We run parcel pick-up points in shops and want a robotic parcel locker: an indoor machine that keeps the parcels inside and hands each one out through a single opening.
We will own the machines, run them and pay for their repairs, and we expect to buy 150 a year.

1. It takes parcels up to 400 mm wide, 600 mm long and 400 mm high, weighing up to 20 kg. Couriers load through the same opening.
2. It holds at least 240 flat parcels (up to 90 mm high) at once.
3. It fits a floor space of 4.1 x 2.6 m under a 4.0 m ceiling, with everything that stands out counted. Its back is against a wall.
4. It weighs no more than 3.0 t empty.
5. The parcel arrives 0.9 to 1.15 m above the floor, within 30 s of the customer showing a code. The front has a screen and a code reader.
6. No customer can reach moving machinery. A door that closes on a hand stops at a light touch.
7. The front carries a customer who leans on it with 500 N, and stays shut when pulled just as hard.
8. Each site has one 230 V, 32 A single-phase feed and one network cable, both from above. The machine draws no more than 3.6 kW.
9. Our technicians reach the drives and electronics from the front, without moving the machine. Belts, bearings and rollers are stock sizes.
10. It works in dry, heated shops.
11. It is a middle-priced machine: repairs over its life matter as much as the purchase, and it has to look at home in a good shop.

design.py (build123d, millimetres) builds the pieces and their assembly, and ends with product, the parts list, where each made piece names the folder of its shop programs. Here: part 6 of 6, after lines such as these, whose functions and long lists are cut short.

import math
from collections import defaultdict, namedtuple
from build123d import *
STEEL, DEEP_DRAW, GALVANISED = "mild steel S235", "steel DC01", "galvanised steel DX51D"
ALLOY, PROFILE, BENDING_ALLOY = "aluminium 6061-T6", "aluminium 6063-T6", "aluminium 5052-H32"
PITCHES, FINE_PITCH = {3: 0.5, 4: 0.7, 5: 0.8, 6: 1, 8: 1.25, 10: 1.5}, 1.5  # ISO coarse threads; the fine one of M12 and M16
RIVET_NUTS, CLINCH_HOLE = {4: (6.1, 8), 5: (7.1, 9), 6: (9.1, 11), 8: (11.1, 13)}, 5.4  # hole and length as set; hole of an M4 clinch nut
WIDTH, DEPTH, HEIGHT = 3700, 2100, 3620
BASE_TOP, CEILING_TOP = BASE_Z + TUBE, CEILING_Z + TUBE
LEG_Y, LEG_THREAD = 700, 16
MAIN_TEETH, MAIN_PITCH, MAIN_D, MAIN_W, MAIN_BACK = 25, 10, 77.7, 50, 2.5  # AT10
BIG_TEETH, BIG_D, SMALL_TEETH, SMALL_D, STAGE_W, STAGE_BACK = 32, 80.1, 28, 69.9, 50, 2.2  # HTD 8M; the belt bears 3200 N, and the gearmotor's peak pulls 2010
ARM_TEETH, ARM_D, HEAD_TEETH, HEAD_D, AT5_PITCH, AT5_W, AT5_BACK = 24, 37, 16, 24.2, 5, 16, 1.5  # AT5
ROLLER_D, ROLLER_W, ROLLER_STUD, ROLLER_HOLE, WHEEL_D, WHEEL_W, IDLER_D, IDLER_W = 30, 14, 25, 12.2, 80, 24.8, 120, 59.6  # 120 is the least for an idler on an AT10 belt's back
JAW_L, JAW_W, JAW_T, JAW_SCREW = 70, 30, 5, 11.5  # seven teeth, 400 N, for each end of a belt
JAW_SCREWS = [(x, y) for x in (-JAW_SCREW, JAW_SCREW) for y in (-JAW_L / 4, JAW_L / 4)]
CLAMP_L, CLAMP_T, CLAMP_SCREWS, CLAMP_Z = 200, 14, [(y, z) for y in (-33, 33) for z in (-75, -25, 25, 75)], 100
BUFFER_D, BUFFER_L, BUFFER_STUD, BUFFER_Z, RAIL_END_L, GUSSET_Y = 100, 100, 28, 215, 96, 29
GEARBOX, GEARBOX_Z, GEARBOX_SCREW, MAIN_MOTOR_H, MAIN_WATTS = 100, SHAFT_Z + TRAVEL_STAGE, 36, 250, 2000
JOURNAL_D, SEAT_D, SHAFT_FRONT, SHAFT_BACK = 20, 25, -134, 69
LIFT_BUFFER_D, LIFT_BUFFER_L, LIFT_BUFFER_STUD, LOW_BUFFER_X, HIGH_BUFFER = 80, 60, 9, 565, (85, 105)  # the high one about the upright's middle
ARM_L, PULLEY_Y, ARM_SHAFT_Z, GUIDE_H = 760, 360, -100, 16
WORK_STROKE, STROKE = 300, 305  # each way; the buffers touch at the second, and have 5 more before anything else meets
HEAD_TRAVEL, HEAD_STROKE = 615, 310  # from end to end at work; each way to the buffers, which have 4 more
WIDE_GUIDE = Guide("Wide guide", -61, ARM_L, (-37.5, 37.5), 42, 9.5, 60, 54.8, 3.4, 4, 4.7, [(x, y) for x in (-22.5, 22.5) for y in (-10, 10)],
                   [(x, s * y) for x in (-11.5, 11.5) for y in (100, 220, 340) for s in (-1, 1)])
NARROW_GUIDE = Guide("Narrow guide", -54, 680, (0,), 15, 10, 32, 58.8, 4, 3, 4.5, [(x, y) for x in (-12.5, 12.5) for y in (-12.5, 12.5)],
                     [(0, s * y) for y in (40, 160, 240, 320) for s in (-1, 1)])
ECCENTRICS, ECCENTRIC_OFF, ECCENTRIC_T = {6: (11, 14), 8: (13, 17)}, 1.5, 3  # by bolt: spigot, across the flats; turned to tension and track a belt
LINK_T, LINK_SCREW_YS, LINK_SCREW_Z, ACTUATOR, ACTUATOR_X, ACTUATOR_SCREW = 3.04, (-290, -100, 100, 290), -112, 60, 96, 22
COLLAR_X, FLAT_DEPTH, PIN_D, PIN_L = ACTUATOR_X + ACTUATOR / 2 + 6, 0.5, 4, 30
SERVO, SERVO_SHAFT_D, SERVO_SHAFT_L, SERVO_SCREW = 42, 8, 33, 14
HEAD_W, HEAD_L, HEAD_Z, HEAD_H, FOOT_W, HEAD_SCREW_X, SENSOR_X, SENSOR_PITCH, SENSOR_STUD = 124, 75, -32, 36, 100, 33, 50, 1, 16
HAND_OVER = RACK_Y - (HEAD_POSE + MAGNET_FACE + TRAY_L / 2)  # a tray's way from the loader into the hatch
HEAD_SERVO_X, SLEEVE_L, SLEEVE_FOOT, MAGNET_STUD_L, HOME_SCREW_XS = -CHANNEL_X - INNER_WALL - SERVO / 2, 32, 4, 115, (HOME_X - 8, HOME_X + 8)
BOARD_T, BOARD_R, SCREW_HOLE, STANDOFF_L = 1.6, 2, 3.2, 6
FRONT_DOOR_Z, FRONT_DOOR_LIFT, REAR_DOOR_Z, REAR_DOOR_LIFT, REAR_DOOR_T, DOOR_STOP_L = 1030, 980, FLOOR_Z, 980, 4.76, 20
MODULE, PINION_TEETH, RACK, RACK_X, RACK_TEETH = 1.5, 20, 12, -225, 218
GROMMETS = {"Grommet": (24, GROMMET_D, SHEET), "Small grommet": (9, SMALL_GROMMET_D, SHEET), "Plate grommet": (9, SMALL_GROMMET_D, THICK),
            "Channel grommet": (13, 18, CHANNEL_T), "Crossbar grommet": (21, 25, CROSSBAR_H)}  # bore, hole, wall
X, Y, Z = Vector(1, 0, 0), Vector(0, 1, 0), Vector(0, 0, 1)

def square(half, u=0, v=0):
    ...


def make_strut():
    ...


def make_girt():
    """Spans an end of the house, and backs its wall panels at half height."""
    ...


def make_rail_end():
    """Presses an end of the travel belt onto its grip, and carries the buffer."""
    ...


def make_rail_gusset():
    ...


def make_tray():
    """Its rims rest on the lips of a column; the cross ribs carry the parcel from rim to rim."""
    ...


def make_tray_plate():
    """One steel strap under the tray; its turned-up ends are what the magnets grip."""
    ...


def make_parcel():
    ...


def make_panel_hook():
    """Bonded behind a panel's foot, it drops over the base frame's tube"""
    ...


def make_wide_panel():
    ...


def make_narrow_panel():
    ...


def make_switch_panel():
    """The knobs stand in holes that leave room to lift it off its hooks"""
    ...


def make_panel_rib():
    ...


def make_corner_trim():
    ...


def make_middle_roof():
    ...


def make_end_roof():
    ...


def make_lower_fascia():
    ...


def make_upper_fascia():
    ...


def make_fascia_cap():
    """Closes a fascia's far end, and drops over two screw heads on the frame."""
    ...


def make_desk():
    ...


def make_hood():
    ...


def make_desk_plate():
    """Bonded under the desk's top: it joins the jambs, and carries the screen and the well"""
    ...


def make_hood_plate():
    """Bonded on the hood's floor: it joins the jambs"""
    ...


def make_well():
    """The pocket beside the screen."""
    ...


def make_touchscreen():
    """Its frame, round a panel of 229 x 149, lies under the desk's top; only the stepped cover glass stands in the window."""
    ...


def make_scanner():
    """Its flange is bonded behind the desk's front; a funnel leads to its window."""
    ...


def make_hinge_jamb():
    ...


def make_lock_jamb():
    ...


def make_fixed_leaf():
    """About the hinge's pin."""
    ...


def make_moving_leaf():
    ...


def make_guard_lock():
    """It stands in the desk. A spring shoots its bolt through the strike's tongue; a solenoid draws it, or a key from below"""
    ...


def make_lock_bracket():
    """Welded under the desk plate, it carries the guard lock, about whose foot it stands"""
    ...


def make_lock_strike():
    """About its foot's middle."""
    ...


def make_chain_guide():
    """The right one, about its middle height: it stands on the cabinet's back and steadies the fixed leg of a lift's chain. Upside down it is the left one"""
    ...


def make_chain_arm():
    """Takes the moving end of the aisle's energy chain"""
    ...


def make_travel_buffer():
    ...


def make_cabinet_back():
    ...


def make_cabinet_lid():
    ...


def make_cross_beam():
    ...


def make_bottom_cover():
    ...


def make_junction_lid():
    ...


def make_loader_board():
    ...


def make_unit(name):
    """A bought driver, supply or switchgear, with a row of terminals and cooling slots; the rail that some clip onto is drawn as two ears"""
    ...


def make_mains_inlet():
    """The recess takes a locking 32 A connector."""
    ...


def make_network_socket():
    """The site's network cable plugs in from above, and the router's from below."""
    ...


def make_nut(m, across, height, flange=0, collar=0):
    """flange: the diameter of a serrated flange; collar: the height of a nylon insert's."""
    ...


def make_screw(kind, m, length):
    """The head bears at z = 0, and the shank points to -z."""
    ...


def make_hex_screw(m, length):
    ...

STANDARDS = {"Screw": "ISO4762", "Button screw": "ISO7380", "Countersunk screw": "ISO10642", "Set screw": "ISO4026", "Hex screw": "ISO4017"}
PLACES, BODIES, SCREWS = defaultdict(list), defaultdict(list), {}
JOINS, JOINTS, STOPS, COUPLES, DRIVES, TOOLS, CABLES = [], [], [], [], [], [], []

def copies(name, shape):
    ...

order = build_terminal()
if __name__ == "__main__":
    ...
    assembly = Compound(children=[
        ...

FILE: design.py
        *copies("Cross beam", make_cross_beam()),  # Cross beam
        *copies("Bottom cover", make_bottom_cover()),  # Bottom cover
        *copies("Loader board", make_loader_board()),  # Loader board
        *copies("Junction lid", make_junction_lid()),  # Junction lid
        *copies("Tapping screw", make_screw("Tapping screw", 3.5, 9.5)),  # Tapping screw
        *copies("Cabinet back", make_cabinet_back()),  # Cabinet back
        *copies("Main driver", make_unit("Main driver")),  # Main driver
        *copies("Motion controller", make_unit("Motion controller")),  # Motion controller
        *copies("Brake resistor", make_unit("Brake resistor")),  # Brake resistor
        *copies("Terminal block", make_unit("Terminal block")),  # Terminal block
        *copies("Cabinet lid", make_cabinet_lid()),  # Cabinet lid
        *copies("Chain guide", make_chain_guide()),  # Chain guide
        *copies("Chain arm", make_chain_arm()),  # Chain arm
        *copies("Rail end", make_rail_end()),  # Rail end
        *copies("Rail gusset", make_rail_gusset()),  # Rail gusset
        *copies("Travel buffer", make_travel_buffer()),  # Travel buffer
        *copies("Nut M10", make_nut(10, 16, 8.4)),  # Nut M10
        *copies("Tray", make_tray()),  # Tray
        *copies("Tray plate", make_tray_plate()),  # Tray plate
        *copies("Parcel", make_parcel()),  # Parcel
        *copies("Strut", make_strut()),  # Strut
        *copies("Girt", make_girt()),  # Girt
        *copies("Middle roof", make_middle_roof()),  # Middle roof
        *copies("Mains inlet", make_mains_inlet()),  # Mains inlet
        *copies("Network socket", make_network_socket()),  # Network socket
        *copies("End roof", make_end_roof()),  # End roof
        *copies("Wide panel", make_wide_panel()),  # Wide panel
        *copies("Panel rib", make_panel_rib()),  # Panel rib
        *copies("Panel hook", make_panel_hook()),  # Panel hook
        *copies("Narrow panel", make_narrow_panel()),  # Narrow panel
        *copies("Switch panel", make_switch_panel()),  # Switch panel
        *copies("Corner trim", make_corner_trim()),  # Corner trim
        *copies("Lower fascia", make_lower_fascia()),  # Lower fascia
        *copies("Fascia cap", make_fascia_cap()),  # Fascia cap
        *copies("Upper fascia", make_upper_fascia()),  # Upper fascia
        *copies("Fixed leaf", make_fixed_leaf()),  # Fixed leaf
        *copies("Moving leaf", make_moving_leaf()),  # Moving leaf
        *copies("Guard lock", make_guard_lock()),  # Guard lock
        *copies("Lock bracket", make_lock_bracket()),  # Lock bracket
        *copies("Desk", make_desk()),  # Desk
        *copies("Scanner", make_scanner()),  # Scanner
        *copies("Desk plate", make_desk_plate()),  # Desk plate
        *copies("Touchscreen", make_touchscreen()),  # Touchscreen
        *copies("Well", make_well()),  # Well
        *copies("Hood", make_hood()),  # Hood
        *copies("Hood plate", make_hood_plate()),  # Hood plate
        *copies("Hinge jamb", make_hinge_jamb()),  # Hinge jamb
        *copies("Lock jamb", make_lock_jamb()),  # Lock jamb
        *copies("Lock strike", make_lock_strike()),  # Lock strike
        *copies("Button screw M4x6", make_screw("Button screw", 4, 6)),  # Button screw M4x6
        *copies("Button screw M4x8", make_screw("Button screw", 4, 8)),  # Button screw M4x8
        *copies("Button screw M4x12", make_screw("Button screw", 4, 12)),  # Button screw M4x12
        *copies("Button screw M4x16", make_screw("Button screw", 4, 16)),  # Button screw M4x16
        *copies("Button screw M5x8", make_screw("Button screw", 5, 8)),  # Button screw M5x8
        *copies("Button screw M5x10", make_screw("Button screw", 5, 10)),  # Button screw M5x10
        *copies("Button screw M5x12", make_screw("Button screw", 5, 12)),  # Button screw M5x12
        *copies("Button screw M5x16", make_screw("Button screw", 5, 16)),  # Button screw M5x16
        *copies("Button screw M6x10", make_screw("Button screw", 6, 10)),  # Button screw M6x10
        *copies("Button screw M6x16", make_screw("Button screw", 6, 16)),  # Button screw M6x16
        *copies("Button screw M6x20", make_screw("Button screw", 6, 20)),  # Button screw M6x20
        *copies("Button screw M6x40", make_screw("Button screw", 6, 40)),  # Button screw M6x40
        *copies("Countersunk screw M4x10", make_screw("Countersunk screw", 4, 10)),  # Countersunk screw M4x10
        *copies("Countersunk screw M4x12", make_screw("Countersunk screw", 4, 12)),  # Countersunk screw M4x12
        *copies("Countersunk screw M4x14", make_screw("Countersunk screw", 4, 14)),  # Countersunk screw M4x14
        *copies("Countersunk screw M4x16", make_screw("Countersunk screw", 4, 16)),  # Countersunk screw M4x16
        *copies("Countersunk screw M4x25", make_screw("Countersunk screw", 4, 25)),  # Countersunk screw M4x25
        *copies("Countersunk screw M6x25", make_screw("Countersunk screw", 6, 25)),  # Countersunk screw M6x25
        *copies("Screw M3x6", make_screw("Screw", 3, 6)),  # Screw M3x6
        *copies("Screw M3x10", make_screw("Screw", 3, 10)),  # Screw M3x10
        *copies("Screw M3x12", make_screw("Screw", 3, 12)),  # Screw M3x12
        *copies("Screw M3x16", make_screw("Screw", 3, 16)),  # Screw M3x16
        *copies("Screw M3x25", make_screw("Screw", 3, 25)),  # Screw M3x25
        *copies("Screw M4x8", make_screw("Screw", 4, 8)),  # Screw M4x8
        *copies("Screw M4x10", make_screw("Screw", 4, 10)),  # Screw M4x10
        *copies("Screw M4x12", make_screw("Screw", 4, 12)),  # Screw M4x12
        *copies("Screw M4x45", make_screw("Screw", 4, 45)),  # Screw M4x45
        *copies("Screw M4x50", make_screw("Screw", 4, 50)),  # Screw M4x50
        *copies("Screw M5x10", make_screw("Screw", 5, 10)),  # Screw M5x10
        *copies("Screw M5x40", make_screw("Screw", 5, 40)),  # Screw M5x40
        *copies("Screw M6x20", make_screw("Screw", 6, 20)),  # Screw M6x20
        *copies("Screw M6x50", make_screw("Screw", 6, 50)),  # Screw M6x50
        *copies("Screw M8x16", make_screw("Screw", 8, 16)),  # Screw M8x16
        *copies("Screw M8x20", make_screw("Screw", 8, 20)),  # Screw M8x20
        *copies("Screw M8x25", make_screw("Screw", 8, 25)),  # Screw M8x25
        *copies("Screw M8x60", make_screw("Screw", 8, 60)),  # Screw M8x60
        *copies("Screw M10x20", make_screw("Screw", 10, 20)),  # Screw M10x20
        *copies("Set screw M4x6", make_screw("Set screw", 4, 6)),  # Set screw M4x6
        *copies("Set screw M6x12", make_screw("Set screw", 6, 12)),  # Set screw M6x12
        *copies("Set screw M8x30", make_screw("Set screw", 8, 30)),  # Set screw M8x30
        *copies("Hex screw M8x45", make_hex_screw(8, 45)),  # Hex screw M8x45
        *copies("Hex screw M10x55", make_hex_screw(10, 55)),  # Hex screw M10x55
    ])

    # Electrics
    # 230 V 32 A from the inlet in the roof, by the isolator in the left end wall, to the breaker and filter in the supply box. From there:
    #   230 V 19 A through both contactors and the aisle chain: the fused terminals of three main drivers (2 kW each) and four small drivers.
    #     The main drivers share one DC bus and one brake resistor, and the controller staggers the axes so that all draw 2.6 kW at most, at a power factor of 0.6.
    #   230 V 4 A unswitched, through the 6 A branch breaker: both door drivers, one 24 V 10 A supply in the supply box, and by a cable of its own in the aisle chain one in the mast cabinet.
    #   24 V, supply box: light board (0.2 A), the door drivers' logic and brakes, and the backup supply, which feeds computer, network switch, screen and
    #     safety relay, and through that the contactor coils, guard lock, door switches and light curtains.
    #   24 V, mast cabinet: motion controller, network switch, safety relay, logic and brakes of all seven drivers, and each loader board (1.1 A fuse).
    #   48 V over Ethernet, from the two network switches: the three cameras. 5 V over USB, from the computer: the scanner.
    # The site's network comes in by a socket in the roof, and runs to the router in the supply box.
    # Every mains cable has an earth core; the frame, the supply box, the console's ceiling, the mast cabinet and each loader have an earth stud.
    # Each servo has its own driver. A main gearmotor has a power and brake cable and an encoder cable, straight from the cabinet; each of the others has one
    #   hybrid cable: arm actuators and head servos through the chains, door servos from the supply box.
    # Each loader board switches its two magnets and feeds the home sensor and both tray sensors, whose signals go on to the motion controller.
    # Safety, all on two channels. The supply box's relay reads two stop buttons (end wall, hatch), guard lock, both door switches, both light curtains, the safety
    #   edge and the service switch. It works each contactor and each door driver's safe torque off by an output of its own, and has a lead through the aisle chain
    #   to the mast's relay, which reads the mast's stop button and works safe torque off on all seven drivers there. Safe torque off also drops a driver's brake.
    #   Mast, lifts and loaders have torque only while the console is locked and one door at least is shut; a stop button stops all nine drives and opens the contactors.
    #   A door closes only while its curtain is clear; the customer door creeps over its last 150, and its safety edge stops it.
    #   Before the lock lets go, both lifts are lowered onto their buffers. With the console open, only the doors move: at creep speed, while the service switch is held.
    #   The main drivers' safe speed limits let a full mast meet its buffer at 1 m/s at most, and a full lift its lower or upper one at 1.2 m/s.
    #   No tray changes rows at the top level, or at the highest one under the hatch.
    # The depth camera and the rear curtain's beams give the computer a parcel's height and overhang, and the lift's current its weight; what is too large is handed back.
    WHITE, BLACK, JAMB_GREY, BLACK_PLASTIC = "#e2e2e3 paint", "#19191b paint", "#303032 paint", "#1b1b1d plastic"
    FRAME_GREY, RACK_BLACK, MAST_GREY, CABINET_GREY = "#9a9c9f paint", "#232325 paint", "#55595e paint", "#c9cbcc paint"
    ZINC, BRIGHT, BLACK_ANODISED = "zinc steel", "aluminium", "black anodised aluminium"

    def made(name, material, finish):
        return name, {"folder": name.lower().replace(" ", "_"), "material": material, "finish": finish}

    def bought(name, what, material, finish, grams=None, threads=(), pitch=None, **more):
        """threads: (male, diameter, start, way, length)."""
        listed = [{"male": male, "d": d, "pitch": pitch or PITCHES.get(d, FINE_PITCH), "from": list(Vector(p)), "to": list(Vector(p) + way * length)} for male, d, p, way, length in threads]
        return name, {"bought": what, "material": material, "finish": finish, **({"grams": grams} if grams else {}), **({"threads": listed} if listed else {}), **more}

    def tapped(m, way, points, length):
        return [(False, m, p, way, length) for p in points]

    def stud(m, length):
        return [(True, m, (0, 0, 0), -Z, length)]

    def hub_thread(m, bore, d, z=0):
        return tapped(m, Y, [(0, bore / 2, z)], (d - bore) / 2)

    def travel(x):
        return {"mast": x, **{f"wheel {k + 1}": round(math.degrees(2 * x / WHEEL_D)) for k in range(4)}, **{f"omega idler {k + 1}": round(math.degrees(2 * x / IDLER_D)) for k in range(2)}}

    MAIN_SERVO = "servo gearmotor 230 V 2 kW, right-angle gearbox 7:1, absolute encoder, spring brake"
    ARM_SERVO = "servo gearmotor 230 V 400 W, right-angle hollow-shaft gearbox 10:1, absolute encoder"
    HEAD_SERVO = "servo gearmotor 230 V 200 W, right-angle gearbox 5:1, absolute encoder"
    DOOR_SERVO, TRAVEL_BELT = HEAD_SERVO + ", spring brake", "timing belt AT10 x 50, open, steel cord"
    HEAD_IDLER = "toothed idler AT5 x 16, 16 teeth, on ball bearings and a flanged sleeve"
    GUIDES = (WIDE_GUIDE, "linear guide MGW15, 760 long, with two MGW15C carriages", 143), (NARROW_GUIDE, "linear guide MGN15H, 680 long", 92)
    SERVO_THREADS = [t for s in (-1, 1) for t in tapped(4, -Z * s, [(x, y, s * SERVO / 2) for x, y in square(SERVO_SCREW)], 9)]
    product = {
        "name": "Robotic parcel terminal",
        "yearly": 150,
        "pieces": dict([
            made("Long side tube", STEEL, FRAME_GREY),
            made("Short side tube", STEEL, FRAME_GREY),
            made("End tube", STEEL, FRAME_GREY),
            made("Joint tube", STEEL, FRAME_GREY),
            made("Cross tube", STEEL, FRAME_GREY),
            made("Post", STEEL, RACK_BLACK),
            made("Outer post", STEEL, RACK_BLACK),
            made("Strut pad", STEEL, RACK_BLACK),
            made("Switch plate", DEEP_DRAW, RACK_BLACK),
            made("Rack back", GALVANISED, ZINC),
            made("Console front post", STEEL, RACK_BLACK),
            made("Console aisle post", STEEL, RACK_BLACK),
            made("Wall bar", STEEL, RACK_BLACK),
            made("Ladder", DEEP_DRAW, RACK_BLACK),
            made("Low ladder", DEEP_DRAW, RACK_BLACK),
            made("High ladder", DEEP_DRAW, RACK_BLACK),
            made("Liner", DEEP_DRAW, RACK_BLACK),
            made("Strut", STEEL, RACK_BLACK),
            made("Girt", STEEL, RACK_BLACK),
            made("Bottom rail", ALLOY, BRIGHT),
            made("Top rail", PROFILE, BRIGHT),
            made("Rail end", STEEL, ZINC),
            made("Rail gusset", STEEL, ZINC),
            made("Chain trough", GALVANISED, ZINC),
            made("Tray", "PP-GF30", "#d01c1c plastic"),
            made("Tray plate", GALVANISED, ZINC),
            made("Wide panel", DEEP_DRAW, WHITE),
            made("Narrow panel", DEEP_DRAW, WHITE),
            made("Switch panel", DEEP_DRAW, WHITE),
            made("Panel rib", PROFILE, BRIGHT),
            made("Panel hook", GALVANISED, ZINC),
            made("Corner trim", PROFILE, WHITE),
            made("Middle roof", DEEP_DRAW, WHITE),
            made("End roof", DEEP_DRAW, WHITE),
            made("Lower fascia", DEEP_DRAW, BLACK),
            made("Upper fascia", DEEP_DRAW, BLACK),
            made("Fascia cap", DEEP_DRAW, BLACK),
            made("Desk", "ABS", BLACK_PLASTIC),
            made("Hood", "ABS", BLACK_PLASTIC),
            made("Desk plate", STEEL, ZINC),
            made("Lock bracket", STEEL, ZINC),
            made("Strike bracket", GALVANISED, ZINC),
            made("Hood plate", STEEL, ZINC),
            made("Well", "PA12", BLACK_PLASTIC),
            made("Hinge jamb", PROFILE, JAMB_GREY),
            made("Lock jamb", PROFILE, JAMB_GREY),
            made("Console floor", DEEP_DRAW, RACK_BLACK),
            made("Console ceiling", DEEP_DRAW, RACK_BLACK),
            made("Tray rail", "acetal (POM)", "white plastic"),
            made("Right door guide", PROFILE, BLACK_ANODISED),
            made("Left door guide", PROFILE, BLACK_ANODISED),
            made("Rear door guide", PROFILE, BLACK_ANODISED),
            made("Door stop", "rubber EPDM", "black rubber"),
            made("Rear door", BENDING_ALLOY, BLACK_ANODISED),
            made("Light board", "FR4", "white plastic"),
            made("Supply base", GALVANISED, ZINC),
            made("Supply lid", GALVANISED, ZINC),
            made("Carriage front", STEEL, MAST_GREY),
            made("Carriage back", STEEL, MAST_GREY),
            made("Carriage deck", STEEL, MAST_GREY),
            made("Carriage nose", STEEL, MAST_GREY),
            made("Jack lug", STEEL, MAST_GREY),
            made("Chain arm", GALVANISED, ZINC),
            made("Chain guide", GALVANISED, ZINC),
            made("Axle", "steel C45", "blackened steel"),
            made("Long spacer", PROFILE, BRIGHT),
            made("Short spacer", PROFILE, BRIGHT),
            made("Main shaft", "steel C45", "blackened steel"),
            made("Bearing housing", ALLOY, BRIGHT),
            made("Floating housing", ALLOY, BRIGHT),
            made("Upright", ALLOY, BRIGHT),
            made("Lower crossbar", PROFILE, BRIGHT),
            made("Upper crossbar", PROFILE, BRIGHT),
            made("Brace", PROFILE, BRIGHT),
            made("End plate", ALLOY, BRIGHT),
            made("Crown cheek", STEEL, MAST_GREY),
            made("Crown cap", STEEL, MAST_GREY),
            made("Buffer lug", STEEL, MAST_GREY),
            made("Draw block", STEEL, ZINC),
            made("Cabinet back", DEEP_DRAW, CABINET_GREY),
            made("Cabinet lid", DEEP_DRAW, CABINET_GREY),
            made("Back plate", ALLOY, BRIGHT),
            made("Cheek", ALLOY, BRIGHT),
            made("Side profile", PROFILE, BRIGHT),
            made("Slide rail", "acetal (POM)", "white plastic"),
            made("Cross beam", ALLOY, BRIGHT),
            made("Middle beam", ALLOY, BRIGHT),
            made("Belt anchor", ALLOY, BRIGHT),
            made("Chain floor", GALVANISED, ZINC),
            made("Chain post", ALLOY, BRIGHT),
            made("Stop block", ALLOY, BRIGHT),
            made("Bottom cover", BENDING_ALLOY, BRIGHT),
            made("Junction lid", "PA12", BLACK_PLASTIC),
            made("Loader board", "FR4", "green plastic"),
            made("Rail module", ALLOY, BRIGHT),
            made("Connection plate", BENDING_ALLOY, BRIGHT),
            made("Drive shaft", "steel C45", "blackened steel"),
            made("Hanger", PROFILE, BRIGHT),
            made("Inner loader", PROFILE, BRIGHT),
            made("Head foot", ALLOY, BRIGHT),
            made("Magnet block", ALLOY, BRIGHT),
            made("Magnet pad", "rubber NBR", "black rubber"),
            bought("Levelling leg", "hollow levelling foot M16 x 1.5", STEEL, ZINC, threads=[(True, LEG_THREAD, (0, 0, 8), Z, BASE_TOP - 8)]),
            bought("Parcel", "parcel in a cardboard box", "card", "#b98f5c card", 4000, prop=True),
            bought("Touchscreen", "open-frame touchscreen 10.1 inch 24 V 6 W, with a stepped cover glass", "glass", "#2b1d6b plastic", 900),
            bought("Scanner", "barcode and card reader module, USB 5 V 2 W", "ABS", "#4a4a4d plastic", 180),
            bought("Fixed leaf", "cranked hinge 70 mm with opening stop", STEEL, "blackened steel"),
            bought("Moving leaf", "cranked hinge 70 mm with opening stop", STEEL, "blackened steel"),
            bought("Guard lock", "solenoid guard lock 24 V, holds 1500 N, spring to lock, key release, two safety contacts", "PA6 V0", BLACK_PLASTIC, 400),
            bought("Lock strike", "tongue strike for a solenoid guard lock", "stainless steel 304", "steel"),
            bought("Light curtain", "safety light curtain bar 24 V 3 W, 1000 long, 14 resolution, no dead zone, with beam data", PROFILE, BLACK_ANODISED, 550),
            bought("Safety edge", "safety contact edge 460 long, 8.2 kohm, on a carrier for 5 glass", "rubber EPDM", "#3a3a3c rubber"),
            bought("Door switch", "coded RFID safety switch 24 V, two channels", "PA6 V0", "#e0c020 plastic", 60),
            bought("Door tag", "coded tag for an RFID safety switch", "PA6", BLACK_PLASTIC),
            bought("Door liner", "sliding channel for 5 glass, 2060 long", "PVC", BLACK_PLASTIC),
            bought("Rear door liner", "sliding channel for 5 glass, 2255 long", "PVC", BLACK_PLASTIC),
            bought("Customer door", "toughened black glass 480 x 1080 x 5", "glass", "#0b0c0a plastic", 6480),
            bought("Long rack", "gear rack module 1.5, 12 x 12", "steel C45", "blackened steel"),
            bought("Pinion", "spur gear module 1.5, 20 teeth, with keyway", "steel C45", "blackened steel", threads=hub_thread(4, SERVO_SHAFT_D, 22, -RACK / 2 - 5)),
            bought("Door servo", DOOR_SERVO, ALLOY, BLACK, 1350, SERVO_THREADS),
            bought("Door servo output", DOOR_SERVO, "steel C45", "steel"),
            bought("Camera", "depth camera module, power over Ethernet 48 V 3 W", ALLOY, BLACK, 50),
            bought("Isolator", "enclosed lockable isolator 230 V 40 A", "ABS", "#e0c020 plastic", 190),
            bought("Stop button", "enclosed emergency stop button, two contacts 24 V", "ABS", "#c81e1e plastic", 170),
            bought("Service switch", "enclosed hold-to-run switch, raise and lower, two contacts 24 V", "ABS", "grey plastic", 180),
            bought("Mains inlet", "locking mains inlet socket powerCON 32, 230 V 32 A with earth", "PA6 V0", BLACK_PLASTIC, 45),
            bought("Network socket", "RJ45 feed-through panel socket, Cat 6", "PA6 V0", BLACK_PLASTIC, 25),
            bought("Toothed washer", "toothed lock washer DIN 6798 A 5.3", "spring steel", ZINC),
            bought("Earth lug", "crimp ring terminal M5 for 2.5 mm2", "copper", "tin"),
            *[bought(name, f"grommet {bore} x {hole} for a wall of {wall:.0f}", "rubber EPDM", "black rubber") for name, (bore, hole, wall) in GROMMETS.items()],
            bought("Chain end", "energy chain end bracket with strain relief", "PA6", BLACK_PLASTIC),
            bought("Small chain end", "small energy chain end bracket with strain relief and side flange", "PA6", BLACK_PLASTIC),
            bought("Flat junction", "flat cable clamp with four sockets, ten poles, 24 V 1 A", "PA6 V0", BLACK_PLASTIC),
            bought("Main driver", "servo driver 230 V 2 kW, 36 A peak, safe torque off, safe brake control, safe speed and position limits", "ABS V0", "#3b4a5c plastic", 2200),
            bought("Small driver", "servo driver 230 V 400 W, 8.5 A peak, safe torque off, safe brake control", "ABS V0", "#3b4a5c plastic", 600),
            bought("Power supply", "power supply 230 V to 24 V 240 W", ALLOY, BRIGHT, 900),
            bought("Motion controller", "motion controller 24 V 15 W, EtherCAT, 16 inputs and 16 outputs", "ABS V0", "light grey plastic", 800),
            bought("Brake resistor", "brake resistor 40 ohm 200 W with thermal switch", ALLOY, BRIGHT, 700),
            bought("Terminal block", "terminal strip 230 V 41 A on a rail, with a fuse for each driver and supply, and earth terminals", "PA6 V0", "grey plastic", 450),
            bought("Computer", "industrial computer 24 V 35 W", ALLOY, BLACK, 1700),
            bought("Backup supply", "uninterruptible power supply 24 V 120 W", "ABS V0", "dark grey plastic", 3200),
            bought("Mains filter", "mains filter 230 V 32 A", STEEL, ZINC, 450),
            bought("Breaker", "circuit breaker 230 V 32 A with 30 mA earth-leakage trip, two poles", "PA6 V0", "light grey plastic", 240),
            bought("Branch breaker", "circuit breaker 230 V 6 A, curve C, two poles", "PA6 V0", "light grey plastic", 220),
            bought("Contactor", "safety contactor 230 V 40 A, coil 24 V", "PA6 V0", "dark grey plastic", 420),
            bought("Safety relay", "programmable safety relay 24 V 6 W, 12 inputs and 6 outputs of two channels each, with a network port", "PA6 V0", "#e0c020 plastic", 300),
            bought("Network switch", "network switch and router 24 V 20 W, with power over Ethernet", ALLOY, BLACK, 400),
            bought("Main gearmotor", MAIN_SERVO, ALLOY, BLACK, 12000, tapped(8, Y, [(x, 0, z) for x, z in square(GEARBOX_SCREW)], 18)),
            bought("Main gearmotor output", MAIN_SERVO, "steel C45", "steel"),
            bought("Main pulley", "timing pulley AT10 x 50, 25 teeth", ALLOY, BRIGHT, threads=hub_thread(6, SEAT_D, MAIN_D - 5)),
            bought("Top pulley", "toothed idler AT10 x 50, 25 teeth, on sealed ball bearings", ALLOY, BRIGHT),
            bought("Big stage pulley", "timing pulley HTD 8M x 50, 32 teeth", "steel C45", "blackened steel", threads=hub_thread(6, JOURNAL_D, BIG_D - 7)),
            bought("Small stage pulley", "timing pulley HTD 8M x 50, 28 teeth", "steel C45", "blackened steel", threads=hub_thread(6, JOURNAL_D, SMALL_D - 7)),
            bought("Omega idler", "belt idler 120 x 51 on sealed ball bearings", ALLOY, BRIGHT),
            bought("Wheel", "polyurethane wheel 80 x 22 on sealed ball bearings", "PA6", "#c8862b plastic", 260),
            bought("Track roller", "eccentric stud track roller CFES12, 30 x 14, sealed", "bearing steel 100Cr6", "steel", threads=[(True, 12, (0, 0, -12), -Z, ROLLER_STUD - 12)]),
            bought("Combined roller", "combined stud roller 30, sealed, with an adjustable axial roller", "bearing steel 100Cr6", "steel", threads=stud(10, 12)),
            bought("Travel buffer", "cellular polyurethane buffer 100 x 100, M10, 260 J in 45", "TPU", "#c8a050 plastic", 480, threads=stud(10, BUFFER_STUD)),
            bought("Lift buffer", "cellular polyurethane buffer 80 x 60 with a steel cap, M10, 90 J in 25", "TPU", "#c8a050 plastic", 260, threads=stud(10, LIFT_BUFFER_STUD)),
            bought("Guide buffer", "polyurethane buffer 10 x 14, 90 Shore A, M4", "TPU", "#c8a050 plastic", threads=stud(4, 5.5)),
            bought("Key", "parallel key DIN 6885 A 6 x 6 x 28", "steel C45", "steel"),
            bought("Wide key", "parallel key DIN 6885 A 8 x 7 x 28", "steel C45", "steel"),
            bought("Wave spring", "wave spring for a 42 bearing bore, 6 free, 150 N at 3", "spring steel", "steel", 6),
            *[bought(f"Eccentric M{m}", f"eccentric bush for M{m}, offset {ECCENTRIC_OFF}", "stainless steel 303", "steel") for m in ECCENTRICS],
            bought("Travel belt", TRAVEL_BELT, "TPU", "#e8e4d8 plastic"),
            bought("Travel belt omega", TRAVEL_BELT, "TPU", "#e8e4d8 plastic"),
            bought("Lift belt", "timing belt AT10 x 50, open, 6670 long, steel cord", "TPU", "#e8e4d8 plastic"),
            bought("Lift stage belt", "timing belt HTD 720-8M-50, high-torque grade CXP", "rubber CR", "black rubber"),
            bought("Travel stage belt", "timing belt HTD 584-8M-50, high-torque grade CXP", "rubber CR", "black rubber"),
            bought("Arm belt", "timing belt AT5 x 16, open, 1560 long, steel cord", "TPU", "black rubber"),
            bought("Head belt", "timing belt AT5 x 16, open, 1525 long, steel cord", "TPU", "black rubber"),
            bought("Lift clamp", "belt clamp plate AT10 x 50", ALLOY, BRIGHT, threads=tapped(6, -Z, CLAMP_SCREWS, CLAMP_T)),
            bought("Belt jaw", "belt clamp plate AT5 x 16, 14 teeth", STEEL, ZINC, threads=tapped(4, -Z, JAW_SCREWS, JAW_T)),
            bought("Belt grip", "belt clamp plate AT10 x 50, flat", STEEL, ZINC),
            *[bought(guide.name + " rail", what, "bearing steel 100Cr6", "steel") for guide, what, _ in GUIDES],
            *[bought(guide.name + " carriage", what, "bearing steel 100Cr6", "steel", grams, tapped(guide.m, -Z, [(x, y, GUIDE_H) for x, y in guide.block_screws], guide.thread))
              for guide, what, grams in GUIDES],
            bought("Arm actuator", ARM_SERVO, ALLOY, BLACK, 2400, tapped(5, Z, [(x, y, -ACTUATOR / 2) for x, y in square(ACTUATOR_SCREW)], 10)),
            bought("Arm actuator sleeve", ARM_SERVO, "steel C45", "steel"),
            bought("Arm pulley", "timing pulley AT5 x 16, 24 teeth, cross-drilled", ALLOY, BRIGHT),
            bought("Arm idler", "toothed idler AT5 x 16, 24 teeth, on ball bearings", ALLOY, BRIGHT),
            bought("Head servo", HEAD_SERVO, ALLOY, BLACK, 1100, SERVO_THREADS),
            bought("Head servo output", HEAD_SERVO, "steel C45", "steel"),
            bought("Head pulley", "timing pulley AT5 x 16, 16 teeth", ALLOY, BRIGHT, threads=hub_thread(4, SERVO_SHAFT_D, HEAD_D - 2.4)),
            bought("Head idler", HEAD_IDLER, ALLOY, BRIGHT),
            bought("Head idler sleeve", HEAD_IDLER, "steel C45", "steel"),
            bought("Electromagnet", "electric holding bar magnet 60 x 20, 24 V 6 W 400 N", STEEL, "nickel", 300, tapped(6, Z, [(0, 0, 0)], 17)),
            bought("Tray sensor", "diffuse optical sensor M8 x 1, 24 V, range 30", "stainless steel 304", "nickel", threads=stud(8, SENSOR_STUD), pitch=SENSOR_PITCH),
            bought("Home sensor", "flat inductive sensor 24 V, range 8 on all metals", "ABS", "#e0c020 plastic"),
            *[(f"Bearing 6004 {race}", {"bought": "BEARING 6004"}) for race in ("inner", "outer")],
            *[bought(f"Floating bearing {race}", "ball bearing 6004-2RS C3", "bearing steel 100Cr6", "steel") for race in ("inner", "outer")],
            *[bought(f"Bearing 6801 {race}", "flanged ball bearing F6801-2RS", "bearing steel 100Cr6", "steel") for race in ("inner", "outer")],
            ("Cross pin", {"bought": f"ISO2338 {PIN_D}x{PIN_L}"}),
            *[(name, {"bought": f"{STANDARDS[kind]} M{m}x{length}"}) for name, (kind, m, length) in SCREWS.items()],
            ("Magnet stud", {"bought": f"ROD M6x{MAGNET_STUD_L}"}),
            ("Standoff", {"bought": f"STANDOFF M3x{STANDOFF_L}"}),
            ("Tapping screw", {"bought": "TAPPING 3.5x9.5"}),
            *[(f"Nut M{m}", {"bought": f"ISO4032 M{m}"}) for m in (5, 8, 10)],
            *[(f"Washer M{m}", {"bought": f"ISO7089 M{m}"}) for m in (8, 10)],
            *[bought(f"Rivet nut M{m}", f"knurled flush rivet nut M{m}", STEEL, ZINC, threads=tapped(m, Z, [(0, 0, -length)], m + 1)) for m, (_, length) in RIVET_NUTS.items()],
            bought("Washer M12", "thick washer DIN 7349 13", STEEL, ZINC),
            bought("Flange nut", "serrated flange nut DIN 6923 M6", STEEL, ZINC, threads=tapped(6, Z, [(0, 0, 0)], 6)),
            ("Roller nut", {"bought": "ISO4035 M12x1.5"}),
            ("Lock nut M8", {"bought": "ISO7040 M8"}),
            ("Clinch nut", {"bought": "CLINCH M4"}),
        ]),
        "bodies": BODIES,
        "joins": JOINS,
        "joints": JOINTS,
        "stops": STOPS,
        "couples": COUPLES,
        "drives": DRIVES,
        "tools": TOOLS,
        "cables": CABLES,
        "carries": [{"on": ["Tray-1"], "newtons": 200}, {"on": ["Desk-1"], "newtons": 500}],  # the heaviest parcel, and a customer who leans on the desk
        "order": order,
        "show": [
            {"move": {**travel(-1000), "left lift": 1200, "right lift": -800}, "seconds": 1.3},
            {"move": {**travel(0), "left lift": 0, "right lift": 0}, "seconds": 1.3},
            {"move": {"rear door": REAR_DOOR_LIFT, "right arm": -WORK_STROKE}, "seconds": 0.8},
            {"move": {"left head": HEAD_TRAVEL, "left arm": (HAND_OVER - HEAD_TRAVEL) / 2, "left tray": HAND_OVER, "right arm": 0, "right head": HEAD_TRAVEL}, "seconds": 1},
            {"move": {"left head": 0, "left arm": 0}, "seconds": 0.7},
            {"move": {"rear door": 0}, "seconds": 0.7},
            {"move": {"customer door": FRONT_DOOR_LIFT}, "seconds": 1.2},
        ],
        "spec": {"size": [WIDTH, None, HEIGHT], "grams": 2700000, "volts": 230, "watts": 3600},
    }
